**Product**
A small six-axis industrial arm for loading machines and assembling small parts.

**Who needs it, and why**
- Workshops that hand-feed small parts and have only a narrow space beside the machine.
- They want an arm that two people can lift into place and that leaves no loose cables to snag.

**Performance**
- Payload 3 kg, gripper included; reach 532 mm from shoulder axis to wrist centre.
- Tool moment: 5 N m across the wrist, 2.5 N m about the flange axis.
- Speed: at least 130°/s on the first three axes, 270°/s on the wrist axes.
- Base swing at least ±140°, held mechanically if the control fails at full speed.
- Repeatability ±0.05 mm.
- Emergency stop: three times the payload's weight at the flange.
- Holds its load in any pose when power fails.
- Keeps its position count through 12 months switched off.

**Size and mass**
- At most 30 kg.
- Nothing above the base wider than 220 mm.
- Base with its connectors within 200 x 300 mm, mating plugs not counted.

**Must fit**
- Floor: four M10 on a 140 mm square.
- Tool: ISO 9409-1-31.5-4-M5.
- Our existing control cabinet, which holds the amplifiers: 200 V, 400 W of motors in all.
- For the gripper: at least eight 24 V wires and two 4 mm air lines, ending on the forearm, with no cable or hose outside the arm.

**Environment**
- Indoors, with dust and oil mist. No coolant jets.

**Volume and cost**
- 400 a year.
- Works cost up to €8,000.
- Tooling for the whole arm up to €60,000.

**Open**
- Processes and suppliers.

---

**What 3 kg at full stretch asks of the shoulder**

I split the reach into a 260 mm lower arm and a 270 mm forearm set 30 mm above the elbow axis: 260 + √(270² + 30²) = 532 mm. The flange stands 90 mm ahead of the wrist centre. The payload alone then loads the shoulder, J2, with 29.4 N x 0.622 m = 18.3 N m. Links and drives bring it to about 55 N m, an estimate until the first arm is weighed. A 5 N m tool moment puts the 3 kg another 80 mm out, which adds 2.4 N m. In an emergency stop the flange sees 88 N, so J2 carries about 37 + 55 = 92 N m, before slowing the links. Over the 140 mm bolt square that is some 0.33 kN for each of two M10.

Repeatability settles the gearing. One arcminute of play at J1 is 0.18 mm at the flange, so I rule out ordinary planetary boxes and buy strain-wave units with crossed-roller bearings.

**Keeping the motors inside 220 mm**

The simple shoulder has its motor in line with the reducer. The reducer's output face lies 33 mm from the arm's centre plane, the unit is 37 mm long and the motor 116 mm, so it ends 186 mm out on one side. That fails the width limit. I put the J2 and J3 motors across the arm instead, side by side in the web, and drive the joints by 3 mm pitch belts in the far cheek. Their axes are 42.7 mm apart, just enough for two 40 mm frames. The arm is 195 mm wide over its covers.

A one-sided arm would hang on one bearing and need a hollow reducer for the cables, 110 mm across its flange instead of 85. With two cheeks, a flat unit carries the torque on the far side and the harness passes through a pivot with a 32 mm bore on the near side. The pivot's bearing floats, so the reducer alone locates the joint.

The J1 motor could stand in the base, but the 61 mm deep box behind the drum is where the sockets' backs and their leads turn. It goes into the turret's rear bulge.

For J6, a 72 mm motor in line with a 25 mm reducer needs 97 mm, more than my whole distance from wrist centre to flange. So both wrist motors lie across the forearm. J6 is driven by a belt, a cross shaft on the J5 axis and two mitre gears. The gears come before the 50:1 reducer, so their backlash is divided by 50. The price is that bending J5 also turns J6, and the controller must correct for it.

**Sharing out 400 W**

An 80 W motor at J2 gives 0.255 N m x 1.5 x 160 x 0.75 = 46 N m, which is too little. The 150 W motor gives 0.477 x 1.5 x 160 x 0.75 = 86 N m, so the reducer's 61 N m becomes the limit. J1 and J3 get 80 W each and the wrist axes 30 W each: 400 W exactly.

- J1 gives 25 N m, 76 at peak. With an estimated 3.3 kg m² it reaches 200°/s in about 0.15 s.
- J3 gives 28 N m against an estimated 21.
- J4 gives 0.095 x 2.2 x 50 x 0.65 = 6.8 N m against 5.4.
- J5 gives 7 N m against 5.4, the wrist's own weight included.
- J6 gives 3.7 N m against 2.5.

J2 has the fastest motor: 150°/s is 25 rpm x 240 = 6000 of 6700 rpm. J4 comes closest to its limit, with 50 rpm x 110 = 5500 of 6000 rpm. J2's eight M6 output screws hold by friction 8 x 8 kN x 0.15 x 18 mm = 173 N m, against the reducer's peak of 123.

Every motor has a spring-applied brake. At J2 that is 0.48 x 240 = 115 N m. The brakes hold through the belts, so the J2 and J3 pulleys are steel with D bores and end screws. At J2's peak the belt pulls 123 / (240 x 0.75) / 9.55 mm = 72 N.

**Castings that €60,000 can pay for**

The arm needs nine cast shapes: base, turret, lower arm, elbow housing, forearm, wrist body and three kinds of cover. That leaves €6,700 of tooling for each, before any fixture. A pressure die for a 383 mm long lower arm costs far more. Milling that arm from solid would start with a 383 x 131 x 163 mm block, 22 kg of aluminium. I choose sand castings in A356, with the base and five links heat treated to T6. Aluminium also serves the 30 kg limit. The process asks for 1° of draft, walls of about 3 to 7 mm and machining stock on every seat.

Shafts, pivots and the J1 drive plate are turned from C45, and the nose and input caps from 6061. The other plates are laser-cut steel, but for an aluminium name plate, the cable tubes acetal, and the gaskets die-cut NBR. One motor plate serves all six motors, one hollow pivot serves J2 and J3, and each cheek cover fits both sides.

**Stopping J1 when the control fails**

At 200°/s, fully stretched, the arm holds about 0.5 x 3.3 x 3.49² = 20 J. If the failed control still drives J1 at its peak, 76 N m x 20 / 87.5 mm adds 17 J over the full 20 mm of stroke at the dog. A fixed rubber pad for each direction would have to take all of it, so I would need two of full size. Instead two steel blocks slide on a rod in a pocket of the base, with one 16 x 16 x 56 mm polyurethane buffer between them. A dog under the turret drives in one block and the other bears on the pocket's end, so the same buffer works both ways. The dog touches about 2.5° past the ±160° range, and the blocks meet after 20 mm. I expect about 15 mm of stroke with the drive cut, and about all 20 if it still pushes; a crash test has to confirm it, with the drive on, and show whether the buffer must be stiffer.

**One harness through four joints**

Leads and air lines rise through a 24 mm tube in J1, leave by the shoulder pivot, run up the near cheek under its cover, enter the elbow by the second pivot and pass J4 in a 16 mm tube. They are tied down on both sides of J1 and J4 with a slack bow between. The leads have no jackets, so their cores can slide as they twist. Ten user cores and two air lines end on the forearm's hump. A 4 Ah cell in the base feeds the encoders' counters at 0.3 mA, which lasts 13,300 hours.

**Building and servicing it**

The J1 drive is built on its plate and screwed up into the turret, which is lowered on to the base and bolted from below. The arm comes down over the turret; the J2 reducer goes in from the far side and the pivot from the near side. Elbow, forearm and wrist follow, then the harness, the wrist motors and the covers. The J2, J3, J5 and J6 belts lie behind side covers. The J1 and J4 belts surround the harness, so changing one means cutting ties and drawing the leads back.

**Check against the brief**

- Payload and reach: 532 mm, met; 3 kg, not shown yet. With the 5 N m tool J2 needs about 57 of 61 N m, in proportion the smallest reserve in the arm. The links and drives must be weighed, and lightened if they bring J2 more than 61 - 20.7 = 40 N m.
- Tool moment: met, 5.4 of 7 N m at J5, 5.4 of 6.8 at J4 and 2.5 of 3.7 at J6.
- Speed: met for single moves, 150°/s at the slowest main axis and 300°/s at the slowest wrist axis. Lifting at full stretch and full speed, J2 takes 55 N m x 2.62 rad/s / 0.75 = 192 W from its 150 W motor, which can't go on for long; the heat of a repeated cycle must be worked out.
- Base swing: ±160°, met. The mechanical stop is to be tested. After a crash it must be inspected, and a new buffer means lifting the turret. J2 to J6 have software limits only.
- Repeatability: to be tested.
- Emergency stop: the load at the flange takes 92 of 123 N m at J2, 42 of 57 at J3 and 8 of 19 at J5, on the estimated masses. Slowing the links with it, at 2 g at 0.622 m, brings J2 to about 55 + 3.3 x 31.5 = 159 N m. The reducer's maker must allow that as a rare shock, or J2 needs a larger unit. Castings and bearings are to be tested.
- Holding without power: missed. The motors' brakes hold the arm only while the belts are sound. A broken J2 or J3 belt lets the arm drop, perhaps on someone, and the motor's encoder doesn't notice. Before release each of the two joints must get a spring-applied brake on its reducer's input shaft, past the belt, that falls as soon as the belt breaks, within the 25 mm of width, 3 kg and 4 N m at J2 still free. For the emergency stop it must hold at least 92 / 160 = 0.58 N m at J2 and 42 / 100 = 0.42 N m at J3; to slow the links as well, J2's needs about 159 / 160 = 1 N m. Still to be worked out are what senses the break and cuts the brake's current, the brake's seat and leads in the far cheek, and a deeper cover over it; the model that follows doesn't have these brakes yet. A broken J4, J5 or J6 belt frees the tool; whether they need such a brake is open too.
- Position count: 13,300 hours against 8,760, met with a new cell. One that has run over 4,500 hours must be changed before a year's stop.
- Mass: an estimated 27 kg of 30 without the two added brakes, so not shown until they are chosen and the arm is weighed.
- Width: 195 mm of 220, met as drawn, without the brakes' deeper cover. Base: 170 x 270 mm over the air fittings, of 200 x 300, met.
- Floor: four 11 mm holes on a 140 mm square, met. Tool flange: four M5 on 31.5 mm, met.
- Cabinet: 200 V and 400 W, met. The buyer must still say whether its amplifiers suit these motors and encoders, and whether it can correct J6 for J5.
- Gripper services: ten wires against eight and two 4 mm air lines, all inside, met.
- Dust and oil mist: the covers have gaskets, but 1 mm gaps stay open at J1 and J4, whose reducers have only gap seals on their fast shafts. Those shafts run inside the closed castings; the gaps end at the reducers' sealed output bearings. To be tested.
- Cost: not costed. Before release, quotes for 400 a year must be set against €8,000, and those for patterns and fixtures against €60,000. Sand patterns, laser-cut sheet, bought drives and the shared pieces serve it.

design.py (build123d, millimetres) builds the pieces and their assembly, and ends with product, the parts list, where each made piece names the folder of its shop programs. Its other words: bodies: what moves as one, the first standing still; joins: how the copies of a body hold; joints: a tree, each at 0 in the pose drawn; couples: gears, screws, belts and cables; cables: drawn only; order: each copy with the way it comes from, and how far; show: about six seconds of the product at work; stands: false if it is held, hung or bolted down; mounted: what a wall, door or bench holds; carries: the load of its use; yearly: how many are made in a year; spec: the ratings, loads, sizes and flows of such a product; drives: what moves each axis; tools: tool points with their payload. Part 1 of 5:

FILE: design.py
"""Six-axis industrial arm, 3 kg payload, 532 mm reach."""

import math
from collections import defaultdict, namedtuple
from functools import cache

from build123d import *


# ---------------------------------------------------------------- axes and pose
SHOULDER_Z, ARM_LENGTH, ELBOW_OFFSET, FOREARM_LENGTH, FLANGE_X = 290, 260, 30, 270, 90
POSE = {"J1": 2.5, "J2": -23.3, "J3": -8.3, "J4": 0, "J5": 74, "J6": 0}
TRAVEL = {"J1": (-160, 160), "J2": (-85, 90), "J3": (-50, 195), "J4": (-170, 170), "J5": (-120, 120), "J6": (-360, 360)}

# ---------------------------------------------------------------- common sizes
DRAFT, ROOM_CORNER, FLOOR_BLEND = 1, 3, 2
GASKET_SHEET, GASKET = 1, 0.8  # 50 Shore A, as cut and as squeezed
LEAD_IN, SKIM = 0.5, 1.6  # skim: how far a spot face lies under the cast skin
PILOT_PLAY, SPIGOT_PLAY, PRESS = 0.03, 0.08, 0.01
K5_GRIP, H7_PLAY = 0.004, 0.01  # ISO 286: a 686 or 688 is pressed on its shaft, and slides in its seat
N7_GRIP = 0.008  # ISO 286 N7, for the outer ring of the 684, whose shaft slides
SNAP_RING, SNAP_GROOVE, SNAP_PLAY, SNAP_LAND = (13.3, 16.8, 1.2), 1.3, 0.05, 1.3  # SB 16 as fitted: bore, outside, thick; its groove's width; its play to the bearing; the metal behind it
BEARING_LIP = (14, 1)  # across and thick: it takes a locating 688's outer ring one way, and a snap ring the other
SLIDE_FIT, END_FLOAT = 0.02, 0.5  # a floating bearing's play in its H7 seat, and along it
PITCH = {3: 0.5, 4: 0.7, 5: 0.8, 6: 1, 12: 1}
CLEAR = {3: 3.4, 4: 4.5, 5: 5.5, 6: 6.6}
SCREW_HEAD = {3: (5.5, 3, 2.5), 4: (7, 4, 3), 5: (8.5, 5, 4), 6: (10, 6, 5)}  # ISO 4762: across, high, key
BUTTON_HEAD = {3: (5.7, 1.65, 2), 4: (7.6, 2.2, 2.5)}  # ISO 7380
BEARING = {"684": (4, 9, 4, 5.6), "686": (6, 13, 5, 8.2), "688": (8, 16, 5, 10.6), "6805": (25, 37, 7, 28.8), "6808": (40, 52, 7, 43.8)}  # bore, outside, width, over the inner ring
DOWEL_D, DOWEL_LENGTH = 3, 8
KNOCK_OUT = 2.5  # in a thin wall a dowel's seat runs on at this size, so that the dowel stands on a shoulder and can be driven out
WASHER, END_WASHER, LOCK_WASHER, LUG_SHEET = (4.3, 9, 0.8), (4.3, 12, 1), (4.3, 8, 1.2), 0.8  # ISO 7089, ISO 7093 and DIN 6798: bore, outside, thick
EARTH_WASHER, EARTH_LOCK_WASHER = (5.3, 10, 1), (5.3, 10, 1.2)  # ISO 7089 and DIN 6798, M5
RUBBER_GRIP, ACETAL_GRIP = 0.6, 0.08  # plugs, bushes and tube noses over their holes
# Each axis is zeroed across its two links: J1, J2, J3 and J5 by a pin through holes in line, J4 by a key in two notches, J6 by a gauge on two pins
ZERO_PIN, J1_ZERO_PIN, ZERO_KEY, ZERO_R = 3, 4, (4, 7, 49.5), {"J2": 30, "J3": 30, "J5": 23, "J6": 29}  # key: wide, long in each link, floor from the axis
PROBE_D = 8  # a reamed hole on the joint's axis, from which a link's second side is set up


def ring_of(count, across, first=0, about=(0, 0)):
    """Evenly spaced points on a bolt circle."""
    turns = [math.radians(first + 360 * k / count) for k in range(count)]
    return [(about[0] + across / 2 * math.cos(a), about[1] + across / 2 * math.sin(a)) for a in turns]


def both(points, axis=0):
    """The points with their mirror images."""
    return [p if way > 0 else ((-p[0], p[1]) if axis == 0 else (p[0], -p[1])) for p in points for way in (1, -1)]


# ---------------------------------------------------------------- drives
# Flat strain-wave units: flange across and thick, body across, output face below the flange, output hub across, flange screws and their circle, output screws, their size and circle, dowel circle
# Their output hubs are drilled to order, so that a straight key reaches each screw through the pivot or the tool flange.
Flat = namedtuple("Flat", "flange thick body drop hub screws circle out_screws out_size out_circle pin_circle")
FLAT = {"J2": Flat(85, 7, 73, 30, 58, 18, 79, 8, 6, 36, 48), "J3": Flat(70, 7, 58, 23, 46, 12, 64, 8, 6, 34, 36),
        "J5": Flat(55, 4, 42.5, 21, 33, 6, 49, 6, 3, 24, 24), "J6": Flat(55, 4, 42.5, 21, 33, 6, 49, 4, 3, 13, 24)}
HUB_PROUD, CAP_RIM, CAP_HUB, CAP_SPIGOT, TIP_BEARING_Z = 2, 3.5, 6, 1.5, -9
# Hollow strain-wave units: flange, ring, length, shaft outside and inside, screw size, count and circles
Hollow = namedtuple("Hollow", "flange thick ring length shaft bore size screws circle ring_size ring_screws ring_circle")
HOLLOW = {"J1": Hollow(110, 12, 88, 44, 38, 29, 4, 8, 100, 5, 8, 74), "J4": Hollow(80, 10, 64, 34, 25, 19, 3, 8, 73, 4, 6, 54)}
RATIO = {"J1": 50, "J2": 160, "J3": 100, "J4": 50, "J5": 100, "J6": 50}
RECESS = 2
GREASE_PORTS = {"J2": (4, both([(20, 0)])), "J3": (4, both([(20, 0)])), "J5": (3, both([(0, 14)], 1)), "J6": (3, both([(0, 14)], 1))}  # inlet and vent in each cap: size, places
# Servo motors, 40 mm frame: pilot 30, screws on 46, shaft 8
MOTOR_SIDE, MOTOR_PILOT, MOTOR_FLANGE, MOTOR_SHAFT, SHAFT_D, FLAT_DEPTH = 40, 30, 6, 19, 8, 0.5
MOTOR_LENGTH, BRAKE_LENGTH, ENCODER_LENGTH, ENCODER_D = {150: 116, 80: 92, 30: 72}, 22, 14, 29
# A motor's power plug is square and its signal plug round, so that neither enters the other's socket.
POWER_NOSE, SIGNAL_NOSE, USER_NOSE, LEAD_PLUG, LEAD_PLUG_DEPTH, LEAD_PLUG_PROUD, LEAD_PLUG_PLAY = 7, 7.5, 8, 9, 4, 9, 0.05
LATCH, BARB = (2, 0.7, 5), (0.4, 2.5)  # a plug's tongue: wide, thick, root behind the mouth; its barb: high, and deep in the socket
MOTOR_SOCKET, MOTOR_SOCKET_AT = (10, 10, 5), [(14.5, -14.5), (14.5, 0)]
END_THREAD = 8  # M4 in the end of a shaft, for the screw that keeps its pulley on
MOTOR_SCREWS = ring_of(2, 46, 45)
PLATE_THICK, PLATE_SIDE, PLATE_SPAN, PLATE_EAR, PLATE_SLOT = 4, 41, 54, 5, 3
# HTD 3M belts: teeth on the driven pulley, belt length, belt width
BELT_PITCH, PITCH_LINE, BELT_BACK, GROOVE_R, GROOVE_DEPTH, GROOVE_LIP, MOTOR_TEETH = 3, 0.38, 1.2, 0.91, 1.28, 0.28, 20
BELT = {"J1": (60, 219, 9), "J2": (30, 252, 9), "J3": (30, 333, 9), "J4": (44, 216, 6), "J5": (20, 225, 6), "J6": (30, 330, 6)}
PULLEY_SPARE, PULLEY_BOSS_D, PULLEY_BOSS, PULLEY_FLANGE = 1.5, 10, 1.5, 0.8
BELT_FROM_MOTOR = {9: 13.5, 6: 15}
MITRE_MODULE, MITRE_TEETH, MITRE_FACE, MITRE_BACK, MITRE_HUB, MITRE_BORE, MITRE_SCREW = 0.8, 20, 3.5, 16, 12, 6, 12.3
# A shim behind each mitre gear, chosen from 0.2 to 0.8 in steps of 0.05, sets its back 16 +0.05/0 from the other gear's axis.
GEAR_SHIM = (MITRE_BORE + 0.1, 10, 0.5)
SHIM_SEAT = MITRE_BACK + GEAR_SHIM[2]


def pulley_radius(teeth):
    return teeth * BELT_PITCH / math.tau - PITCH_LINE


def belt_centres(joint):
    """The centre distance that the joint's stock belt gives."""
    teeth, length, _ = BELT[joint]
    straight = length - (teeth + MOTOR_TEETH) * BELT_PITCH / 2
    return (straight + math.sqrt(straight**2 - 2 * ((teeth - MOTOR_TEETH) * BELT_PITCH / math.pi) ** 2)) / 4


# ---------------------------------------------------------------- base
FOOT_SIDE, FOOT_THICK, FOOT_CORNER, FOOT_PAD, FOOT_PAD_SIDE, FOOT_PAD_FRONT = 167, 12, 7, 1.5, 60, 44
FOOT_HOLES, FOOT_PINS = both(both([(70, 70)]), 1), [(50, -75), (-55, -75)]
FOOT_BOLT, FOOT_SPOT = 11, 22  # hole and spot face for M10 screws on ISO 7089 washers
DRUM_R, DRUM_TOP, DRUM_INSIDE = 82, 123, 75
BOX_BACK, BOX_FRONT, BOX_HALF, BOX_TOP, BOX_SLOPE, NECK_HALF, NECK_TOP, BOX_WALL = -161, -100, 63, 132, 13, 46, 112, 6
DECK_UNDER, DECK_TOP = 62, 72
BOTTOM_BORE, BOTTOM_RECESS, BOTTOM_DEPTH, BOTTOM_THICK, BOTTOM_SCREWS = 118, 142, 5, 1.5, ring_of(4, 130, 45)
PANEL_HALF, PANEL_Z, PANEL_THICK, PANEL_LAND = 57, (19, 103), 4, 11
PANEL_SCREWS = [(y, z) for y in (-51.5, 0, 51.5) for z in (24.5, 97.5)]
NAME_PLATE, NAME_X = (32, 100, 0.8), -138
# J1's stop: two blocks slide on a rod in a pocket of the neck, with one buffer between their fins. The dog drives either block in by its post, and the other bears on the pocket's end
STOP_X, STOP_FLOOR_Z, STOP_POCKET, STOP_CORNER, STOP_WALL, STOP_PLAY = -91.5, 74, (20, 70), 6.5, 5, 0.5  # pocket: wide, long
STOP_PAD, STOP_PRELOAD, STOP_STROKE = (16, 16, 56), 1, 20  # buffer: wide, high, free length; how far it is squeezed at rest; the gap between the blocks
STOP_POST, STOP_FIN_HIGH, STOP_RAMP, STOP_ROOT, STOP_BORE = (8.5, 11), 22, 2, 2, 10.2  # post: thick, high; the ramp leads a fin down past the buffer's end
STOP_ROD, STOP_ROD_Z, STOP_ROD_FLOAT, STOP_FLAT_Y, STOP_FLAT = (10, 82), 104, 0.3, 42, 16  # the rod goes in from a flat on the far side, where a washer laps over its end
STOP_SCREW, STOP_WASHER = (STOP_X, STOP_ROD_Z - 9), (4.3, 12, 1.6)  # DIN 7349
EARTH_POST, OUTSIDE_EARTH = (-46, 22), (35, 114)  # under the deck, and on the back of the box
# The battery's hatch in the far side of the box, seen as (x, z); cell, clip and board stay 3.5 or more inside its cast window
BATTERY_AT, BATTERY_Y, BATTERY_WINDOW, BATTERY_COVER = (-133, 63), 64, (36, 92), (48, 114)
BATTERY_SCREWS = both(both([(14, 51.5)]), 1)

# ---------------------------------------------------------------- turret
FLANGE_R, FLANGE_Z, TURRET_R, TURRET_HALF, TURRET_WALL = 94, (124, 136), 81, 55, 6
HEAD_R, HEAD_FAR, SHELF_Z, CHIN_Z, LENS_Z = 58, 38, 229, (190, 233), (147, 159)
BULGE_X, BULGE_Z, CHIN_BLEND = -81, (157, 248), 5
# The dog's key fits a keyway under any hole of the ring, and seats on its floor; further dogs there narrow J1's range.
DOG_CIRCLE, DOG_NOSE, DOG_HIGH, DOG_HEAD_DEPTH = 175, (16, 12), 8, 5.2  # nose: along the ring, across it
DOG_KEY, DOG_KEY_DEPTH, DOG_GAP, DOG_EDGE = (22, 8), 4, 0.2, 0.4
DOG_PLAY = 1  # the dog's way is milled through the cast blend between the base's drum and neck
DOG_WAY_D, DOG_WAY_Z = DOG_CIRCLE - DOG_NOSE[1] - 2 * DOG_PLAY, FLANGE_Z[0] - DOG_HIGH - DOG_PLAY
DOG_ANGLES = (0, 45, -45, 75, -75, 105, -105, 135, -135)
DOG_HOLES = [ring_of(1, DOG_CIRCLE, a)[0] for a in DOG_ANGLES]
J1_ZERO, J1_ZERO_AT = (-DOG_CIRCLE / 2, 0), -25  # the pin's hole in the turret, and J1's angle when it stands over the hole in the neck
HATCH_HALF, HATCH_TOP, HATCH_Z, HATCH_LAND, HATCH_THICK = 48, 26, (162, 212, 243), 8, 2  # the J1 motor is tilted out through it, with its plate
HATCH_SCREWS = both([(HATCH_HALF - 6, HATCH_Z[0] + 6), (HATCH_HALF - 6, HATCH_Z[1] - 2), (HATCH_TOP - 7, HATCH_Z[2] - 6)])
DRIVE_PLATE_D, DRIVE_PLATE_THICK, DRIVE_SPIGOT_D, DRIVE_SPIGOT, DRIVE_BORE, DRIVE_SCREWS = 146, 10, 122, 3, 44, ring_of(9, 135, 220)[:-1]
SPACER_KEY, SPACER_LENGTH, SPACER_STUD = 7, 16, 6
J1_MOTOR_X = -belt_centres("J1")
J1_TUBE, J4_TUBE = (27, 24, 46, 73, 30), (18, 16, 36, 60, 22)  # outside, inside, flange, length, nose
TUBE_FLANGE, TUBE_NOSE, TUBE_CRADLE, CRADLE_LIP, TUBE_PIN_R = 2, 17, 7.5, (1, 0.8), {"J1": 19, "J4": 14.5}  # lip: long, high
TUBE_PIN_DEPTH = DOWEL_LENGTH - TUBE_FLANGE + 0.2
# The harness is tied down in a slit rubber sleeve on each side of J1 and J4. Bore and outside; each bore is some 0.2 under its packed leads
SLEEVE, SLEEVE_LENGTH = {"base": (14, J1_TUBE[1]), "turret": (14, 20), "elbow": (12.5, 18), "forearm": (11, J4_TUBE[1])}, 12
GRIP_BAND, GRIP_HEAD, BUSH_LENGTH = (4.8, 1.2), (6, 8, 5), 9  # a tie's band: wide, thick; its head: long, wide, high
# In the turret and in the elbow, a stay on two spacers holds out a tongue for that tie: its width and height, and the same at its head
STAY_SPACER, STAY_THICK, STAY_BEND, TONGUE, TONGUE_HEAD, STAY_TIE_Z = 80, 3, 3, (12, 15.5), (17, 20), 12.5
TURRET_STAY_POSTS, TURRET_GRIP_Y = both([(38, 18)], 1), -8  # off the axis, so that the tie's head is in sight of the hatch, past the J1 motor
TURRET_EARTH, TURRET_EARTH_X, EARTH_BOSS = (-33.5, 198), -66, (10, 12)  # a boss that faces the hatch beside the motor: across, long

# ---------------------------------------------------------------- lower arm, about J2 with z toward the elbow
ARM_R, ARM_BLEND = (58.5, 52.5, 42.5), 28  # shoulder, elbow, half the waist
CHEEK_IN, CHEEK_FLOOR, NEAR_RIM, FAR_RIM, CHEEK_WALL = 57, 63, 79, 84, 4.5
WEB_Z, WEB_WALL, SCOOP_R, SCOOP_FROM, SCOOP_TILT = (62, 158), 4.5, 80, 99, 16
SCOOP_BLEND, SKIRT_Y, SKIRT_WALL = 12, 40, 5
LUG_R, LUG_ANGLES, LUG_THICK = 71, (-52, 20), 15
LUG_HOLES = [ring_of(1, 128, a)[0] for a in (14, -16, -46)]
EAR_R, EAR_Y, EAR_CIRCLE, EAR_ANGLES = 7, (-74, -63), 114, (78, -30, -150)
EAR_HOLES = [ring_of(1, EAR_CIRCLE, a, (0, ARM_LENGTH))[0] for a in EAR_ANGLES]
DRESS_SCREW = (-72, 183)
DRESS_X = -ARM_R[2] - (NEAR_RIM + DRESS_SCREW[0] + 5) * math.tan(math.radians(DRAFT))
ARM_SCREWS = [(0, -52.5), *both([(35.5, 58), (35.5, 211)]), (0, ARM_LENGTH + 46.5)]
ARM_DOME = [(0, *ARM_R), (4, 57.8, 51.8, 41.9), (7.5, 54, 49, 39.3), (11.5, 44, 41, 33), (14.3, 35, 33, 26), (15, 29, 27, 21)]  # height, then as ARM_R
ARM_DOME_INSIDE = [(-3, 55, 49, 39), (2.5, 54.3, 48.3, 38.4), (5, 51.3, 46.3, 36.7), (8.3, 42.3, 39.3, 31.3), (10.8, 34, 32, 25), (11.5, 28.5, 26.5, 20.5)]
FIXTURE_D, DECK_FIXTURE, HEAD_FIXTURE = 6.6, ring_of(4, 104, 45), ring_of(3, 90, 90, (0, SHOULDER_Z))
WEB_FIXTURE_D, WEB_FIXTURE = 8, both([(14, 88), (14, 143)])  # reamed for the shoulder screws that locate and hold the arm on the mill
J2_WALL_Y, J3_WALL_Y = 25, 34
COVER_SEAT, SCALLOP_DRAFT, SCALLOP_FLARE = 4, 5, 25
MOTOR_PAD_Y, BRACKET_PAD_Y = 69, -66
ARM_MOTOR_Z = {"J2": belt_centres("J2"), "J3": ARM_LENGTH - belt_centres("J3")}
PIVOT_FLANGE, PIVOT_THICK, PIVOT_PILOT, PIVOT_BORE, PIVOT_SEAT_Y, PIVOT_SCREWS = 72, 4, 53, 32, -46, ring_of(4, 62, 45)
GUARD_D, GUARD_BEND, GUARD_LENGTH, HARNESS_Y = 20, 22, 61, -79
CLAMP_Z, CLAMP_SPAN, CLAMP_WIDTH, CLAMP_THICK, BRACKET_THICK = (72, 188), 42, 14, 1, 3
CLAMP_SCREWS = both([(CLAMP_SPAN / 2, z) for z in CLAMP_Z])
# Plug pairs on the bracket: place across it, and the nose's width and height, which fit no other pair
ARM_PLUGS = {"Power": (-20, 15, 7), "User": (0, 12, 8), "Signal": (20, 17, 5)}
PLUG_Z, PLUG_LENGTH, PLUG_NOSE, PLUG_WALL, PLUG_CENTRE, RECEPTACLE_LENGTH, PLUG_EAR = 116, 10, 8, 1.5, 6, 18, (9, 2)
BRACKET_WINDOW, BRACKET_EARTHS, GROMMET_WALL = (-20, 20, 97, 114), [(26, 92), (26, 168)], 1
TIE_Z, TIE_R, TIE_BAND = (84, 176), 8.5, (2.5, 1)
FIXTURE_PLUG = 5

# ---------------------------------------------------------------- elbow housing, about J4 with x along the forearm
ELBOW_R, ELBOW_BOTTOM, ELBOW_X, ELBOW_CORNER, ELBOW_WALL = 54.5, -88, (-61, 50), 18, 5
ELBOW_EDGE = 14  # front and rear; the rear edge passes the lower arm's web with 2 of room, as two cast faces need
COLLAR_R, COLLAR_END, COLLAR_BORE, COLLAR_GAP, COLLAR_STEP = 52.5, 70.5, 88, 1, 1
BOSS_X, BOSS_D, BOSS_TOP = (-37, 17), 14, 59
LID_R, LID_BOTTOM, LID_LAND, LID_SCREWS = 44, -77, 5.5, both([(27, 25), (14, -71.5)])
LID_DOME = [(0, LID_R, -2, LID_BOTTOM), (9, 42.7, -5, -76), (17, 40.5, -10, -74), (22.5, 36, -14, -70), (24.5, 28, -16, -63)]  # height, half width, centre of the top arc, bottom
BULKHEAD_X, J4_SEAT_X, J4_MOTOR_FACE, J4_MOTOR_Y = 44, 54, 21, -4.5
J4_MOTOR_Z = -math.sqrt(belt_centres("J4") ** 2 - J4_MOTOR_Y**2)
J4_POSTS = [(J4_MOTOR_Y + way * PLATE_SPAN / 2, J4_MOTOR_Z) for way in (1, -1)]
ELBOW_STAY_FOOT, ELBOW_STAY_POSTS, ELBOW_EARTH = BULKHEAD_X + 2, [ring_of(1, 58, a)[0] for a in (60, 120)], (0, 25.5)

# ---------------------------------------------------------------- forearm, in the same frame
FORE_BACK, FORE_HALF, FORE_KINK, FORE_TIP, FORE_WALL = 96, (47.5, 46), 215, 41, 4
FORK_IN, FORK_FLOOR, FORK_THIN, FORK_RIM, FORK_HUB = 34.5, 39, 43, 51, 33
THROAT = [(222, 12), (202, 46)]
HUMP_Z, HUMP_R, HUMP_X = 47, 31, (87, 143, 165)
FORE_SCREWS = [*both([(103, 40), (199, 39.5)], 1), (FOREARM_LENGTH + 35, 0)]
FORE_COVER_DEPTH, FORE_COVER_WALL = 11, 3.2
FORE_MOTOR_X = {joint: FOREARM_LENGTH - belt_centres(joint) for joint in ("J5", "J6")}
FORE_BUSH, FORE_EARTH = (10, 14), (113, 28)
FORE_LEAD_WAY = {joint: (FORE_MOTOR_X[joint] + way * MOTOR_SOCKET_AT[0][1] / 2, 32.5) for joint, way in (("J5", 1), ("J6", -1))}  # behind each motor, for its plugs
OUTLET_THICK, OUTLET_SCREWS = 3, [ring_of(1, 54, a, (0, HUMP_Z))[0] for a in (14, 90, 166)]
OUTLET_SOCKET, OUTLET_AIR = (-11, 59), [(4.5, 64), (15.5, 57)]

# ---------------------------------------------------------------- wrist, about J5 with x toward the flange
WRIST_R, WRIST_HALF, WRIST_BOSS_R, WRIST_SIDE, WRIST_PAD = 35, 27, 28, 33, (27, 35)
WRIST_SQUARE, WRIST_CORNER, NOSE_SCREWS = 66, 7, both(both([(27, 27)]), 1)
NOSE_D, NOSE_FLANGE, NOSE_END, NOSE_GROOVE, NOSE_BORE, J6_SEAT_X = 66, 8, 76, 72, 56, 54
RING_D, RING_THICK, RING_SCREWS, SEAL, SEAL_GRIP = 68, 5, ring_of(4, 58, 45), (40, 47, 4), 0.04
TOOL_D, TOOL_RECESS, TOOL_HOLES, TOOL_PIN = 40, (20, 6), ring_of(4, 31.5, 45), ring_of(1, 31.5)  # ISO 9409-1-31.5-4-M5
WRIST_WALL_Y, WRIST_SEAT_Y, WRIST_THROAT_X = 12, -26, 13.5
WRIST_PIVOT_FLANGE, WRIST_PIVOT_PILOT, WRIST_PIVOT_BORE, WRIST_PIVOT_SCREWS = 54, 38, 18, ring_of(4, 46, 45)
WRIST_PULLEY_Y = FORK_FLOOR + FLAT["J5"].thick + CAP_HUB
WRIST_PORTS, WRIST_PORT_Z, NOSE_O_RING = [(0, -14), (0, 3)], SKIM - WRIST_R, 59  # grease inlet and vent of the mitre gears and J6, and the seal of their room
RING_SPIGOT_D, RING_SPIGOT, TOOL_SKIRT, TOOL_SCREW_X = 50, 1.5, 1.5, 80.5

# ---------------------------------------------------------------- connector plate, seen as (y, z)
# MIL-DTL-26482 shells 20 and 16. Their flanges lie on the outside, so that the whole bayonet stands free, and only their backs pass the plate.
Socket = namedtuple("Socket", "at shell flange pattern thick front back")  # flange: side, screw pattern, thickness; the shell's length before it, and its diameter behind
SOCKETS = {"Power socket": Socket((25, 50), 31.8, 36.5, 29.4, 2.4, 14.1, 30.2), "Encoder socket": Socket((-19, 50), 25.4, 31, 24.6, 1.6, 11.3, 23.8)}
PANEL_USER, PANEL_AIR, PANEL_EARTHS = (-21, 81), [(-5, 82), (7, 82)], {"plate": (37, 73), "motors": (37, 84)}

# ---------------------------------------------------------------- inside of the battery cover
BOARD_SIZE, BOARD_AT, BOARD_HOLES, STANDOFF_LENGTH = (28, 31, 1.6), (0, 27), both([(0, 11.5)], 1), 8
CELL_D, CELL_LENGTH, CELL_AT, CLIP_REACH = 18.5, 50.5, (-4, -17), 14


# ================================================================ modelling helpers
Cut = namedtuple("Cut", "kind name up points d start end")  # a machined feature, entered from the side up, between two coordinates along that axis


def spot(up, point, level):
    """A point of a machined side, in the piece's coordinates."""
    u, v = point
    return Vector({"X": (level, u, v), "Y": (u, level, v), "Z": (u, v, level)}[up[1]])


def outward(up):
    return spot(up, (0, 0), 1 if up[0] == "+" else -1)


def machine(cuts):
    """Takes the seats, bores and holes out of the piece being built."""
    tools = []
    for cut in cuts:
        depth, r, inward = abs(cut.end - cut.start), cut.d / 2, -outward(cut.up)
        for point in cut.points:
            mouth = spot(cut.up, point, cut.start)
            plane = Plane(mouth, z_dir=inward)
            tools.append(Solid.make_cylinder(r, depth, plane))
            if cut.kind == "seat":
                tools.append(Solid.make_cone(r + LEAD_IN, r, LEAD_IN, plane))
            if cut.kind == "pin":
                tools.append(Solid.make_cylinder(r - 0.1, depth + 0.6, plane))
            if cut.kind == "tap":
                tools.append(Solid.make_cylinder(r - PITCH[cut.d] / 2, depth + 2 * PITCH[cut.d], plane))
    add(tools, mode=Mode.SUBTRACT)


def outline(corners):
    """A polygon of (x, y) or (x, y, corner radius)."""
    with BuildSketch() as sketch:
        with BuildLine():
            Polyline(*[c[:2] for c in corners], close=True)
        make_face()
        for corner in corners:
            if len(corner) > 2 and corner[2]:
                fillet(sketch.vertices().sort_by_distance((*corner[:2], 0))[0], corner[2])
    face = sketch.face()
    return face if face.normal_at().Z > 0 else -face


def oblong(x0, x1, y0, y1, r=0):
    return outline([(x0, y0, r), (x1, y0, r), (x1, y1, r), (x0, y1, r)])


def disc(r, at=(0, 0)):
    return Face(Wire.make_circle(r, Plane(origin=at)))


def side(up, level):
    """The sketch plane across an axis: (y, z) across X, (x, z) across Y, (x, y) across Z."""
    return {"X": Plane.YZ.offset(level), "Y": Plane.XZ.offset(-level), "Z": Plane.XY.offset(level)}[up]


def prism(face, axis, start, end, draft=0, edge=0):
    """The outline drawn from start to end along an axis, narrowing by its draft, with its far edge rounded."""
    way = spot("+" + axis, (0, 0), 1 if end > start else -1)
    placed = side(axis, start) * face
    with BuildPart() as part:
        extrude(placed if placed.normal_at().dot(way) > 0 else -placed, abs(end - start), taper=draft)
        if edge:
            fillet(part.faces().sort_by(Axis((0, 0, 0), way))[-1].edges(), edge)
    return part.solid()


def slab(face, half, edge=0, draft=DRAFT):
    """A cast body parted at y = 0, with draft to both sides."""
    with BuildPart() as part:
        add(prism(face, "Y", 0, half, draft, edge))
        mirror(about=Plane.XZ)
    return part.solid()


def turned(profile, axis=Axis.Z):
    """A profile of (radius, place along the axis), revolved."""
    plane = Plane.XZ if axis.direction.Z else Plane(axis.position, x_dir=(0, 0, 1), z_dir=(0, 1, 0))
    with BuildPart() as part:
        revolve(plane * outline(profile), axis)
    return part.solid()


def tube(inside, outside, z0, z1):
    return turned([(inside / 2, z0), (outside / 2, z0), (outside / 2, z1), (inside / 2, z1)])


def rod(d, axis, start, end, at=(0, 0), draft=0, edge=0):
    return prism(disc(d / 2, at), axis, start, end, draft, edge)


def lofted(faces):
    return Solid.make_loft([face.outer_wire() for face in faces])


# ================================================================ castings: each is its skin less its room; stock is what the foundry leaves for the mill
def foot():
    """The square foot with its three locating pads, and its tail under the neck."""
    half = FOOT_SIDE / 2
    pads = [oblong(-FOOT_PAD_SIDE / 2, FOOT_PAD_SIDE / 2, -half - FOOT_PAD, half + FOOT_PAD, 1.5), oblong(half - 10, half + FOOT_PAD, -FOOT_PAD_FRONT / 2, FOOT_PAD_FRONT / 2, 1.5)]
    return [prism(oblong(-half, half, -half, half, FOOT_CORNER), "Z", 0, FOOT_THICK, DRAFT, 2), *(prism(pad, "Z", 0, FOOT_THICK, DRAFT, 1) for pad in pads),
            prism(oblong(BOX_FRONT - 10, 5 - half, -BOX_HALF, BOX_HALF), "Z", 0, FOOT_THICK, DRAFT)]


def box_plan(inset, back):
    half, neck, front = BOX_HALF - inset, NECK_HALF - inset, BOX_FRONT - inset
    return outline([(back, -half, 6), (front, -half, 8 - inset / 2), (front, -neck, 6), (-50, -neck), (-50, neck), (front, neck, 6), (front, half, 8 - inset / 2), (back, half, 6)])


def box_profile(inset, top):
    slope_x = BOX_FRONT - 2 - inset
    return outline([(BOX_BACK - 20, -10), (-40, -10), (-40, NECK_TOP - inset), (slope_x, NECK_TOP - inset, 4), (slope_x - BOX_SLOPE, top, 4), (BOX_BACK - 20, top)])


def battery_pad():
    """The battery cover's seat as cast; it runs down to the parting."""
    half = BATTERY_COVER[0] / 2 + 2
    return prism(oblong(BATTERY_AT[0] - half, BATTERY_AT[0] + half, BOX_HALF - BOX_WALL - 2, BATTERY_Y + 4), "Z", 0, BATTERY_AT[1] + BATTERY_COVER[1] / 2, DRAFT)


@cache
def base_skin(stock=0):
    with BuildPart() as box:
        add(prism(box_plan(0, BOX_BACK - 4), "Z", 0, BOX_TOP + 5, DRAFT))
        add(prism(box_profile(0, BOX_TOP), "Y", -80, 80), mode=Mode.INTERSECT)
        fillet([e for e in box.edges() if e.center().Z > NECK_TOP - 1 and min(abs((e @ t).Y) for t in (0, 0.5, 1)) > 30 and e.center().X > BOX_BACK + 4], 3)
    with BuildPart() as part:
        add(foot())
        rise = DRUM_TOP + stock - FOOT_THICK
        add(turned([(0, 1), (DRUM_R + 1.2, 1), (DRUM_R + 1.2, FOOT_THICK), (DRUM_R, FOOT_THICK + 2), (DRUM_R - rise * math.tan(math.radians(DRAFT)), DRUM_TOP + stock), (0, DRUM_TOP + stock)]))
        add(box.part)
        fillet([e for e in part.edges() if e.length > 50 and -DRUM_R < e.center().X < -60 and abs(abs(e.center().Y) - NECK_HALF) < 3], 8)
        add(battery_pad())
        if stock:
            extrude(part.faces().sort_by(Axis.Z)[0], stock)
        else:
            split(bisect_by=side("X", BOX_BACK))
            add(prism(oblong(BOX_BACK, BOX_FRONT, BATTERY_Y, BATTERY_Y + 10), "Z", 0, BOX_TOP), mode=Mode.SUBTRACT)
    return part.solid()


def panel_outline(inset=0):
    return oblong(-PANEL_HALF + inset, PANEL_HALF - inset, PANEL_Z[0] + inset, PANEL_Z[1] - inset, 5)


@cache
def base_room(stock=0):
    with BuildPart() as box:
        add(prism(box_plan(BOX_WALL, BOX_BACK + 8), "Z", BOX_WALL, BOX_TOP, DRAFT))
        fillet(box.faces().sort_by(Axis.Z)[0].edges(), ROOM_CORNER)
        add(prism(box_profile(BOX_WALL, BOX_TOP - BOX_WALL), "Y", -80, 80), mode=Mode.INTERSECT)
        add(rod(2 * DRUM_R - 2, "Z", DECK_UNDER - 6, BOX_TOP), mode=Mode.SUBTRACT)
        add(rod(2 * DRUM_R - 2, "Z", 0, FOOT_THICK + 1), mode=Mode.SUBTRACT)
        add(prism(oblong(STOP_X - STOP_POCKET[0] / 2 - STOP_WALL, -60, STOP_FLOOR_Z - STOP_WALL, BOX_TOP, ROOM_CORNER), "Y", -BOX_HALF, BOX_HALF), mode=Mode.SUBTRACT)
    with BuildPart() as part:
        under = DECK_UNDER - SKIM
        add(turned([(0, -5), (BOTTOM_BORE / 2, -5), (BOTTOM_BORE / 2, FOOT_THICK), (DRUM_INSIDE, FOOT_THICK, 4), (DRUM_INSIDE, under, 4), (0, under)]))
        add(box.part)
        add(prism(panel_outline(PANEL_LAND), "X", BOX_BACK - 8, BOX_BACK + 14))
        add(prism(Pos(*BATTERY_AT) * centred(BATTERY_WINDOW, ROOM_CORNER), "Y", NECK_HALF, BATTERY_Y + 8))
    return part.solid()


def base_well():
    floor = DECK_TOP + RECESS
    return turned([(0, floor), (DRUM_INSIDE - 0.9, floor, 4), (DRUM_INSIDE + 0.1, DRUM_TOP + 5), (0, DRUM_TOP + 5)])


J1, J4 = HOLLOW["J1"], HOLLOW["J4"]
J1_RING_SCREWS, J1_PIN = ring_of(J1.ring_screws, J1.ring_circle, 22.5), ring_of(1, J1.ring_circle)
BASE_FIXTURE = [Cut("drill", "fixture holes", "+Z", DECK_FIXTURE, FIXTURE_D, DECK_TOP + RECESS, DECK_UNDER - 2)]
BASE_CUTS = [
    Cut("bore", "bottom cover recess", "-Z", [(0, 0)], BOTTOM_RECESS, 0, BOTTOM_DEPTH),
    Cut("tap through", "bottom cover", "-Z", BOTTOM_SCREWS, 4, BOTTOM_DEPTH, FOOT_THICK + 0.5),
    Cut("spot", "reducer screw heads", "-Z", J1_RING_SCREWS, 11, DECK_UNDER - 2, DECK_UNDER),
    Cut("spot", "earth post", "-Z", [EARTH_POST], 11, DECK_UNDER - 2, DECK_UNDER),
    Cut("tap", "earth post", "-Z", [EARTH_POST], 4, DECK_UNDER, DECK_UNDER + SPACER_STUD + 1.2),
    Cut("drill", "floor bolts", "-Z", FOOT_HOLES, FOOT_BOLT, 0, FOOT_THICK + 1),
    Cut("spot", "floor bolt heads", "+Z", FOOT_HOLES, FOOT_SPOT, FOOT_THICK + 1, FOOT_THICK - SKIM),
    Cut("ream", "locating pins", "-Z", FOOT_PINS, 6, 0, FOOT_THICK + 1),
    Cut("seat", "reducer pilot", "+Z", [(0, 0)], J1.ring, DECK_TOP + RECESS, DECK_TOP),
    Cut("bore", "cable tube flange", "+Z", [(0, 0)], J1_TUBE[2] + 0.4, DECK_TOP, DECK_TOP - TUBE_FLANGE),
    Cut("seat", "cable tube nose", "+Z", [(0, 0)], J1_TUBE[4], DECK_TOP - TUBE_FLANGE, DECK_UNDER - 2),
    Cut("pin", "cable tube dowel", "+Z", [(TUBE_PIN_R["J1"], 0)], DOWEL_D, DECK_TOP - TUBE_FLANGE, DECK_TOP - TUBE_FLANGE - TUBE_PIN_DEPTH),
    Cut("drill", "reducer screws", "+Z", J1_RING_SCREWS, CLEAR[5], DECK_TOP, DECK_UNDER - 1),
    Cut("pin", "reducer dowel", "+Z", J1_PIN, DOWEL_D, DECK_TOP, DECK_TOP - 5),
    Cut("pin", "zero pin", "+Z", ring_of(1, DOG_CIRCLE, 180 + J1_ZERO_AT), J1_ZERO_PIN, NECK_TOP + 1, NECK_TOP - 7),
    Cut("pin", "stop rod", "+Y", [(STOP_X, STOP_ROD_Z)], STOP_ROD[0], STOP_FLAT_Y, STOP_FLAT_Y - STOP_ROD[1] - STOP_ROD_FLOAT),
    Cut("tap through", "stop rod's washer", "+Y", [STOP_SCREW], 4, STOP_FLAT_Y, STOP_POCKET[1] / 2 - 0.5),
    Cut("tap through", "connector plate", "-X", PANEL_SCREWS, 4, BOX_BACK, BOX_BACK + 11),
    Cut("tap through", "outside earth", "-X", [OUTSIDE_EARTH], 5, BOX_BACK, BOX_BACK + 11),
    Cut("tap through", "battery cover", "+Y", [(BATTERY_AT[0] + u, BATTERY_AT[1] + v) for u, v in BATTERY_SCREWS], 4, BATTERY_Y, BATTERY_Y - 10),
]


def stop_pocket(stock=0):
    return Pos(STOP_X, 0) * centred([size - 2 * stock for size in STOP_POCKET], STOP_CORNER)


def make_base():
    with BuildPart() as part:
        add(base_skin())
        add([base_room(), base_well()], mode=Mode.SUBTRACT)
        add(prism(stop_pocket(), "Z", STOP_FLOOR_Z, BOX_TOP), mode=Mode.SUBTRACT)
        add(tube(DOG_WAY_D, 2 * FLANGE_R, DOG_WAY_Z, FLANGE_Z[0]), mode=Mode.SUBTRACT)
        with BuildSketch(side("Y", STOP_FLAT_Y)):
            SlotCenterPoint((STOP_X, NECK_TOP), STOP_SCREW, STOP_FLAT)
        extrude(amount=BOX_HALF - STOP_FLAT_Y, dir=(0, 1, 0), mode=Mode.SUBTRACT)
        machine(BASE_FIXTURE + BASE_CUTS)
    return part.part


def turret_profile(inset):
    r, back, (low, high) = HEAD_R + 1 - inset, BULGE_X - 3 + inset * 1.3, BULGE_Z
    corner = 9 - inset
    with BuildSketch() as sketch:
        add(outline([(-55 + inset, 130), (95, 130), (95, CHIN_Z[0] - 7 - inset * 1.7), (r, CHIN_Z[1] - inset / 2, 12 + inset), (r, SHOULDER_Z), (-r, SHOULDER_Z), (-r, high - inset, 5 + inset),
                     (back, high - inset, corner), (back, low + inset, corner), (-55 + inset, low + inset, 5 + inset)]))
        with Locations((0, SHOULDER_Z)):
            Circle(r)
    return sketch.face()


def turret_plan(inset):
    r, half = TURRET_R - inset, TURRET_HALF - inset + 0.2
    x = math.sqrt(r * r - half * half)
    with BuildSketch() as sketch:
        with BuildLine():
            ThreePointArc((x, -half), (r, 0), (x, half))
            Polyline((x, half), (-100, half), (-100, -half), (x, -half))
        make_face()
        fillet(sketch.vertices().group_by(Axis.X)[-1], 9)
    return sketch.face()


def turret_form(inset, far, edge):
    """Drum, flats, rear bulge and head; far is the head's face on the drive side."""
    r, half = TURRET_R - inset, TURRET_HALF - inset
    with BuildPart() as upper:
        add(slab(turret_profile(inset), half, edge))
        add(prism(turret_plan(inset), "Z", FLANGE_Z[1], 360), mode=Mode.INTERSECT)
        if not inset:
            fillet([e for e in upper.edges() if e.geom_type == GeomType.BSPLINE and e.center().X > HEAD_R + 10 and e.length > 30], CHIN_BLEND)
        add(prism(outline([(far, 360), (far, SHELF_Z - inset, 3), (70, SHELF_Z - inset - 1), (70, 360)]), "X", -100, 100), mode=Mode.SUBTRACT)
    with BuildPart() as part:
        add(turned([(0, FLANGE_Z[1]), (r, FLANGE_Z[1]), (r, LENS_Z[0] - inset / 2, 4), (half - 3, LENS_Z[1] - inset), (0, LENS_Z[1] - inset)]))
        add(upper.part)
    return part.solid()


@cache
def turret_skin(stock=0):
    with BuildPart() as part:
        add(turret_form(0, HEAD_FAR, 4))
        add(prism(motor_notch(4.5), "Z", FLANGE_Z[1], BULGE_Z[0] + 4))
        add(turned([(0, FLANGE_Z[0] - stock), (FLANGE_R, FLANGE_Z[0] - stock), (FLANGE_R, FLANGE_Z[1] - 0.5, 1.5), (TURRET_R - 1, FLANGE_Z[1] + 0.3), (0, FLANGE_Z[1] + 0.3)]))
        fillet([e for e in part.edges().filter_by(GeomType.CIRCLE) if abs(e.radius - TURRET_R) < 0.1 and e.center().Z < FLANGE_Z[1] + 1], FLOOR_BLEND)
        if not stock:
            add(prism(oblong(-60, 60, BULGE_Z[0] - 2, 260), "X", BULGE_X, BULGE_X - 9), mode=Mode.SUBTRACT)
    return part.solid()


def hatch_outline(corner=5):
    """Narrower at the top, where the head steps back for the J2 reducer."""
    half = list(zip((HATCH_HALF, HATCH_HALF, HATCH_TOP), HATCH_Z))
    return outline([(y, z, corner) for y, z in half] + [(-y, z, corner) for y, z in half[::-1]])


def hatch_opening():
    return with_bosses(Face(hatch_outline(0).outer_wire().offset_2d(-HATCH_LAND)), HATCH_SCREWS, 5.5)

def motor_notch(grow=0):
    """The room that the J1 motor's plate needs in the drum's shoulder."""
    back, side_y, ear = J1_MOTOR_X - PLATE_SIDE / 2 - 2.5 - grow, PLATE_SIDE / 2 + 1.5 + grow / 2, PLATE_SPAN / 2 + PLATE_EAR + 2.5 + grow
    half = [(back, side_y, 5), (J1_MOTOR_X - 8 - grow / 2, ear, 5), (-30, ear, 5)]
    return outline([(back - 0.5, 0), *half, *((x, -y, r) for x, y, r in half[::-1])])


def earth_boss():
    """It stands out from the near wall."""
    with BuildSketch() as sketch:
        SlotCenterPoint((-TURRET_HALF, TURRET_EARTH[1]), TURRET_EARTH, EARTH_BOSS[0])
    return prism(sketch.face(), "X", TURRET_EARTH_X - SKIM, TURRET_EARTH_X + EARTH_BOSS[1])


@cache
def turret_room(stock=0):
    with BuildPart() as part:
        add(turret_form(TURRET_WALL, J2_WALL_Y - SKIM, ROOM_CORNER))
        add(rod(68, "Y", -TURRET_HALF, PIVOT_SEAT_Y + 3, (0, SHOULDER_Z)), mode=Mode.SUBTRACT)
        add(earth_boss(), mode=Mode.SUBTRACT)
        add(rod(DRIVE_SPIGOT_D - 4, "Z", FLANGE_Z[0] - 5, FLANGE_Z[1] + 1))
        add(prism(motor_notch(), "Z", FLANGE_Z[0] - 5, BULGE_Z[0] + 8))
        add(prism(hatch_opening(), "X", BULGE_X - 8, BULGE_X + 9))
        add(rod(44, "Y", -TURRET_HALF - 1, -40, (0, SHOULDER_Z)))
    return part.solid()


def output_cuts(joint, centre, mouth, seat, wall):
    """Pocket, pilot and holes for a flat reducer's output; seat is the y of its flange, wall the face under the screw heads."""
    unit = FLAT[joint]
    face, dowel_at = seat - unit.drop, ring_of(1, unit.pin_circle, 180, centre)
    return [
        Cut("bore", "reducer pocket", "+Y", [centre], unit.body + 1.5, mouth, face + HUB_PROUD - 0.5),
        Cut("seat", "output pilot", "+Y", [centre], unit.hub, face + HUB_PROUD - 0.5, face),
        Cut("drill", "output screws", "+Y", ring_of(unit.out_screws, unit.out_circle, 180 / unit.out_screws, centre), CLEAR[unit.out_size], face, wall - 0.5),
        Cut("pin", "output dowel", "+Y", dowel_at, DOWEL_D, face, face - 4),
        *([Cut("drill", "dowel knock-out", "+Y", dowel_at, KNOCK_OUT, face, wall - 0.5)] if face - wall < 7 else []),
        Cut("bore", "screw head face", "-Y", [centre], unit.out_circle + SCREW_HEAD[unit.out_size][0] + 1.5, wall - SKIM - 0.5, wall),
    ]


def probe_cut(joint, centre, wall):
    return Cut("ream", "probing hole", "-Y", [centre], PROBE_D, wall, CHEEK_FLOOR - FLAT[joint].drop + 0.5)


def bearing_cuts(joint, bearing, centre, mouth, face, seat):
    """The reducer locates the link, so the pivot bearing's outer ring slides in its seat and stays off the floor; beside it, the hole for the zero pin."""
    outside, floor = BEARING[bearing][1], seat + END_FLOAT
    return [Cut("bore", "bearing face", "-Y", [centre], outside + 14, mouth, face), Cut("seat", "pivot bearing", "-Y", [centre], outside + SLIDE_FIT, face, floor),
            Cut("bore", "cable way", "-Y", [centre], outside - 4, floor, seat + 4.5), Cut("pin", "zero pin", "-Y", ring_of(1, 2 * ZERO_R[joint], 0, centre), ZERO_PIN, face, face + 4)]


def zero_cuts(joint, centre, face, inner):
    """The zero pin's guide in a cheek, behind a plug in the pivot's flange."""
    points = ring_of(1, 2 * ZERO_R[joint], 0, centre)
    return [Cut("spot", "zero plug's tip", "-Y", points, CLEAR[4], face, face + 1), Cut("ream", "zero pin", "-Y", points, ZERO_PIN, face, inner + 0.5)]


TURRET_FIXTURE = [Cut("drill", "fixture holes", "-Y", HEAD_FIXTURE, FIXTURE_D, -TURRET_HALF, HEAD_FAR)]
TURRET_CUTS = [
    Cut("seat", "drive plate pilot", "-Z", [(0, 0)], DRIVE_SPIGOT_D, FLANGE_Z[0], FLANGE_Z[1] + 0.5),
    Cut("tap through", "drive plate", "-Z", DRIVE_SCREWS, 5, FLANGE_Z[0], FLANGE_Z[1] + 0.5),
    Cut("tap through", "stop dogs", "-Z", DOG_HOLES, 5, FLANGE_Z[0] + DOG_KEY_DEPTH, FLANGE_Z[1] + 0.5),
    Cut("ream", "zero pin", "-Z", [J1_ZERO], J1_ZERO_PIN, FLANGE_Z[0], FLANGE_Z[1] + 0.5),
    probe_cut("J2", (0, SHOULDER_Z), J2_WALL_Y),
    *bearing_cuts("J2", "6808", (0, SHOULDER_Z), -TURRET_HALF, SKIM - TURRET_HALF, PIVOT_SEAT_Y),
    *output_cuts("J2", (0, SHOULDER_Z), HEAD_FAR, CHEEK_FLOOR, J2_WALL_Y),
    Cut("tap through", "service cover", "-X", HATCH_SCREWS, 4, BULGE_X, BULGE_X + 6.5),
    Cut("spot", "earth lug", "-X", [TURRET_EARTH], EARTH_BOSS[0] + 2.5, TURRET_EARTH_X - SKIM - 0.5, TURRET_EARTH_X),
    Cut("tap", "earth lug", "-X", [TURRET_EARTH], 4, TURRET_EARTH_X, TURRET_EARTH_X + 7.5),
]


def make_turret():
    with BuildPart() as part:
        add(turret_skin())
        add(turret_room(), mode=Mode.SUBTRACT)
        with BuildSketch(side("Z", FLANGE_Z[0])), Locations([Rot(0, 0, a) * Pos(DOG_CIRCLE / 2, 0) for a in DOG_ANGLES]):
            SlotOverall(*DOG_KEY, rotation=90)
        extrude(amount=DOG_KEY_DEPTH, mode=Mode.SUBTRACT)
        machine(TURRET_FIXTURE + TURRET_CUTS)
    return part.part


def arm_outline(shoulder, elbow, waist, blend=ARM_BLEND):
    """Two round heads, blended into a straight waist."""
    corners = []
    for r, z, way in ((shoulder, 0, 1), (elbow, ARM_LENGTH, -1)):
        centre = Vector(waist + blend, z + way * math.sqrt((r + blend) ** 2 - (waist + blend) ** 2))
        touch, straight = Vector(0, z) + (centre - Vector(0, z)).normalized() * r, Vector(waist, centre.Y)
        corners.append((touch, centre + ((touch + straight) / 2 - centre).normalized() * blend, straight))
    (a, b, c), (f, e, d) = corners
    left = lambda p: Vector(-p.X, p.Y)
    with BuildSketch() as sketch:
        with BuildLine():
            ThreePointArc(left(a), (0, -shoulder), a)
            ThreePointArc(a, b, c)
            Line(c, d)
            ThreePointArc(d, e, f)
            ThreePointArc(f, (0, ARM_LENGTH + elbow), left(f))
            ThreePointArc(left(f), left(e), left(d))
            Line(left(d), left(c))
            ThreePointArc(left(c), left(b), left(a))
        make_face()
    return sketch.face()


def arm_rim(inset=0):
    return arm_outline(*(r - inset for r in ARM_R), ARM_BLEND + inset)


def with_bosses(face, screws, r, blend=3):
    """An opening less the screw bosses that stand in its edge."""
    with BuildSketch() as sketch:
        add(face)
        with Locations(screws):
            Circle(r, mode=Mode.SUBTRACT)
        offset(amount=-blend)
        offset(amount=blend)
    return sketch.faces().sort_by(SortBy.AREA)[-1]


def trough(opening, rim, floor):
    """A drafted pocket along y, blended into its floor."""
    with BuildPart() as part:
        add(prism(opening, "Y", rim, floor))
        draft([face for face in part.faces() if abs(face.normal_at().Y) < 0.5], side("Y", rim), math.copysign(DRAFT, rim))
        fillet(part.faces().sort_by(Axis.Y)[0 if rim > 0 else -1].edges(), FLOOR_BLEND)
    return part.solid()


def arm_opening():
    return with_bosses(arm_rim(CHEEK_WALL), ARM_SCREWS, 5.5)


def scoop(grow=0):
    """The hollow in the web that the folded forearm lies in."""
    tilt = math.radians(SCOOP_TILT)
    start = Vector(ARM_R[2] + 1.4 + SCOOP_R * math.cos(tilt), 0, SCOOP_FROM + SCOOP_R * math.sin(tilt))
    along = Vector(-math.sin(tilt), 0, math.cos(tilt))
    return Solid.make_cylinder(SCOOP_R + grow, 90, Plane(start - along * 20, x_dir=(0, 1, 0), z_dir=along))


@cache
def arm_skin(stock=0):
    parting = arm_rim(-NEAR_RIM * math.tan(math.radians(DRAFT)))
    with BuildPart() as part:
        add([prism(parting, "Y", 0, FAR_RIM + stock, DRAFT), prism(parting, "Y", 0, -NEAR_RIM - stock, DRAFT)])
    return part.solid()


def lug_outline():
    a, b = LUG_ANGLES
    with BuildSketch() as sketch:
        Circle(LUG_R)
        add(outline([(0, 0), *(ring_of(1, 240, t)[0] for t in (a, (a + b) / 2, b))]), mode=Mode.INTERSECT)
        Circle(ARM_R[0] - 2, mode=Mode.SUBTRACT)
        fillet(sketch.vertices().filter_by(lambda v: abs(math.hypot(v.X, v.Y) - LUG_R) < 1e-4 and abs(v.Y) > 1), 4)
    return sketch.face()


def ear_outline(angle):
    """A round nose on flanks that spread into the rim."""
    root, spread = ARM_R[1] - 5, math.radians(38)
    tip = EAR_CIRCLE / 2 + EAR_R / math.sin(spread)
    half = (tip - root) * math.tan(spread)
    return Pos(0, ARM_LENGTH) * Rot(0, 0, angle) * outline([(root, -half, 2), (tip, 0, EAR_R), (root, half, 2)])


@cache
def arm_lugs():
    """The shoulder's dog sector and the three ears round the elbow."""
    return [prism(lug_outline(), "Y", CHEEK_IN, CHEEK_IN + LUG_THICK, DRAFT), *(prism(ear_outline(angle), "Y", EAR_Y[1], EAR_Y[0], DRAFT, 1.5) for angle in EAR_ANGLES)]


@cache
def arm_gaps():
    """The two forks, with the skirt round the J2 reducer left standing."""
    with BuildPart() as lower:
        add(prism(outline([(-CHEEK_IN, -80), (CHEEK_IN, -80), (CHEEK_IN, WEB_Z[0], 5), (-CHEEK_IN, WEB_Z[0], 5)]), "X", -80, 80))
        add(rod(2 * HEAD_R, "Y", CHEEK_IN + 1, SKIRT_Y, edge=1.5), mode=Mode.SUBTRACT)
        add(rod(2 * (HEAD_R - SKIRT_WALL), "Y", SKIRT_Y - 1, CHEEK_IN, edge=3))
    with BuildPart() as upper:
        add(prism(outline([(-CHEEK_IN, WEB_Z[1], 14), (CHEEK_IN, WEB_Z[1], 14), (CHEEK_IN, 335), (-CHEEK_IN, 335)]), "X", -80, 80))
        add(scoop() & prism(oblong(0, 80, 80, 200), "Y", -CHEEK_IN + 1, CHEEK_IN - 1))
    return [lower.solid(), upper.solid()]


@cache
def arm_frame(stock=0):
    """Two cheeks on a web, with the scoop and the fork's edges softened."""
    with BuildPart() as part:
        add(arm_skin(stock))
        add(arm_gaps(), mode=Mode.SUBTRACT)
        fillet([e for e in part.edges() if e.length > 50 and e.center().X > 40 and SCOOP_FROM < e.center().Z < WEB_Z[1] and abs(e.center().Y) < 50], SCOOP_BLEND)
        fillet([e for e in part.edges() if e.center().X > 20 and abs(e.center().Z - WEB_Z[1]) < 1 and abs(e.center().Y) < 2], 5)
        add(arm_lugs())
    return part.solid()


MOTOR_WINDOW = (-21.5, 21.5, WEB_Z[0] + WEB_WALL, WEB_Z[1] - WEB_WALL)
MOTOR_PAD = (-33, 33, WEB_Z[0] + 10, WEB_Z[1] - 10)
LEAD_WINDOW = (-29, 29, 96, 135)


@cache
def arm_room():
    """The motor room in the web, with its windows into both cheeks."""
    half = ARM_R[2] + 1 - WEB_WALL
    with BuildPart() as part:
        add(slab(oblong(-half, half, WEB_Z[0] + WEB_WALL, WEB_Z[1] - WEB_WALL, 4), CHEEK_IN, ROOM_CORNER, draft=0))
        add(scoop(WEB_WALL), mode=Mode.SUBTRACT)
        add(prism(oblong(*MOTOR_WINDOW, 3), "Y", 50, MOTOR_PAD_Y + 4))
        add(prism(oblong(*LEAD_WINDOW, 6), "Y", -50, -CHEEK_FLOOR - 4))
    return part.solid()


@cache
def arm_troughs(stock=0):
    """The belt trough with its motor pads, and the cable trough with its bracket pads."""
    with BuildPart() as far:
        add(trough(arm_opening(), FAR_RIM + 3, CHEEK_FLOOR + SKIM))
        add(prism(oblong(-45, 45, WEB_Z[0] + 7, WEB_Z[1] - 7), "Y", CHEEK_FLOOR, MOTOR_PAD_Y - 1.5, 3), mode=Mode.SUBTRACT)
        add(prism(oblong(*MOTOR_PAD, 3), "Y", MOTOR_PAD_Y - 2, MOTOR_PAD_Y + stock, 3), mode=Mode.SUBTRACT)
    with BuildPart() as near:
        add(trough(arm_opening(), -NEAR_RIM - 3, -CHEEK_FLOOR - SKIM))
        add([prism(oblong(-28, 28, z - 8, z + 8, 3), "Y", -CHEEK_FLOOR, BRACKET_PAD_Y - stock, 3) for z in CLAMP_Z], mode=Mode.SUBTRACT)
    return [far.solid(), near.solid()]


ARM_AXES = {"J2": (0, 0), "J3": (0, ARM_LENGTH)}
ARM_FIXTURE = [Cut("ream", "fixture holes", "-Y", WEB_FIXTURE, WEB_FIXTURE_D, -CHEEK_FLOOR - SKIM, -CHEEK_IN + 0.5)]
ARM_CUTS = [
    *(cut for joint, centre in ARM_AXES.items() for cut in (
        Cut("bore", joint + " flange face", "+Y", [centre], FLAT[joint].flange + 2, CHEEK_FLOOR + 2, CHEEK_FLOOR),
        Cut("seat", joint + " reducer pilot", "+Y", [centre], FLAT[joint].body, CHEEK_FLOOR, CHEEK_IN - 0.5),
        Cut("tap through", joint + " reducer", "+Y", ring_of(FLAT[joint].screws, FLAT[joint].circle, 180 / FLAT[joint].screws, centre), 3, CHEEK_FLOOR, CHEEK_IN - 0.5),
        Cut("bore", joint + " pivot face", "-Y", [centre], PIVOT_FLANGE + 2, -CHEEK_FLOOR - 2, -CHEEK_FLOOR),
        Cut("seat", joint + " pivot pilot", "-Y", [centre], PIVOT_PILOT, -CHEEK_FLOOR, -CHEEK_IN + 0.5),
        Cut("tap through", joint + " pivot", "-Y", [(x, z + centre[1]) for x, z in PIVOT_SCREWS], 4, -CHEEK_FLOOR, -CHEEK_IN + 0.5),
        *zero_cuts(joint, centre, -CHEEK_FLOOR, -CHEEK_IN))),
    Cut("tap through", "motor plates", "+Y", both([(PLATE_SPAN / 2, z) for z in ARM_MOTOR_Z.values()]), 4, MOTOR_PAD_Y, CHEEK_IN - 0.5),
    Cut("tap through", "dog sector", "+Y", LUG_HOLES, 4, CHEEK_IN + LUG_THICK, CHEEK_IN - 0.5),
    Cut("tap", "far cover", "+Y", ARM_SCREWS, 4, FAR_RIM, FAR_RIM - 9),
    Cut("tap", "near cover", "-Y", ARM_SCREWS, 4, -NEAR_RIM, -NEAR_RIM + 9),
    Cut("tap through", "guard clamps", "-Y", CLAMP_SCREWS, 4, BRACKET_PAD_Y, -CHEEK_IN + 0.5),
    Cut("tap through", "ears", "-Y", EAR_HOLES, 4, EAR_Y[0], EAR_Y[1] + 0.5),
    Cut("tap through", "dress screw", "-X", [DRESS_SCREW], 4, DRESS_X, -ARM_R[2] + CHEEK_WALL + 1),
]


def make_lower_arm():
    with BuildPart() as part:
        add(arm_frame())
        add(arm_troughs(), mode=Mode.SUBTRACT)
        add(arm_room(), mode=Mode.SUBTRACT)
        machine(ARM_FIXTURE + ARM_CUTS)
    return part.part


def scallop(at, toward, r):
    """A round notch whose flanks flare out to the rim, or a straight cut across the corner that a screw stands in."""
    flare, rim = math.radians(SCALLOP_FLARE), 20
    apex = r / math.sin(flare)
    half = (apex + rim) * math.tan(flare)
    notch = oblong(-r, rim, -26, 26, 4) if all(toward) else outline([(-apex, 0, r), (rim, -half, 4), (rim, half, 4)])
    return Pos(*at) * Rot(0, 0, math.degrees(math.atan2(toward[1], toward[0]))) * notch


def scalloped(skin, room, screws, r, wall, stock):
    """A cover on z = 0: its skin with a scallop for each screw head, and its room."""
    top, floor = round(skin.bounding_box().max.Z) + 1, COVER_SEAT + 0.5
    r += (top - floor) * math.tan(math.radians(SCALLOP_DRAFT))
    with BuildPart() as hollow:
        add(room)
        add([prism(scallop(at, toward, r + wall), "Z", top, -4, SCALLOP_DRAFT) for at, toward in screws.items()], mode=Mode.SUBTRACT)
    with BuildPart() as part:
        add(skin)
        if stock:
            extrude(part.faces().sort_by(Axis.Z)[0], stock)
        for at, toward in screws.items():
            add(prism(scallop(at, toward, r), "Z", top, floor, SCALLOP_DRAFT, 2), mode=Mode.SUBTRACT)
    return part.solid(), hollow.solids().sort_by(SortBy.VOLUME)[-1]


def shell(skin, room, cuts):
    with BuildPart() as part:
        add(skin)
        add(room, mode=Mode.SUBTRACT)
        machine(cuts)
    return part.part


def cover_cuts(screws, size):
    return [Cut("spot", "screw heads", "+Z", screws, SCREW_HEAD[size][0] + 1.5, COVER_SEAT + 1, COVER_SEAT), Cut("drill", "screws", "-Z", screws, CLEAR[size], 0, COVER_SEAT + 0.5)]


@cache
def arm_cover_form(stock=0):
    skin, room = (lofted([side("Z", h) * arm_outline(*sizes) for h, *sizes in rows]) for rows in (ARM_DOME, ARM_DOME_INSIDE))
    return scalloped(skin, room, {(x, z): (x, 0) if x else (0, z) for x, z in ARM_SCREWS}, 6, 3.5, stock)


ARM_COVER_CUTS = cover_cuts(ARM_SCREWS, 4)


def make_arm_cover():
    return shell(*arm_cover_form(), ARM_COVER_CUTS)
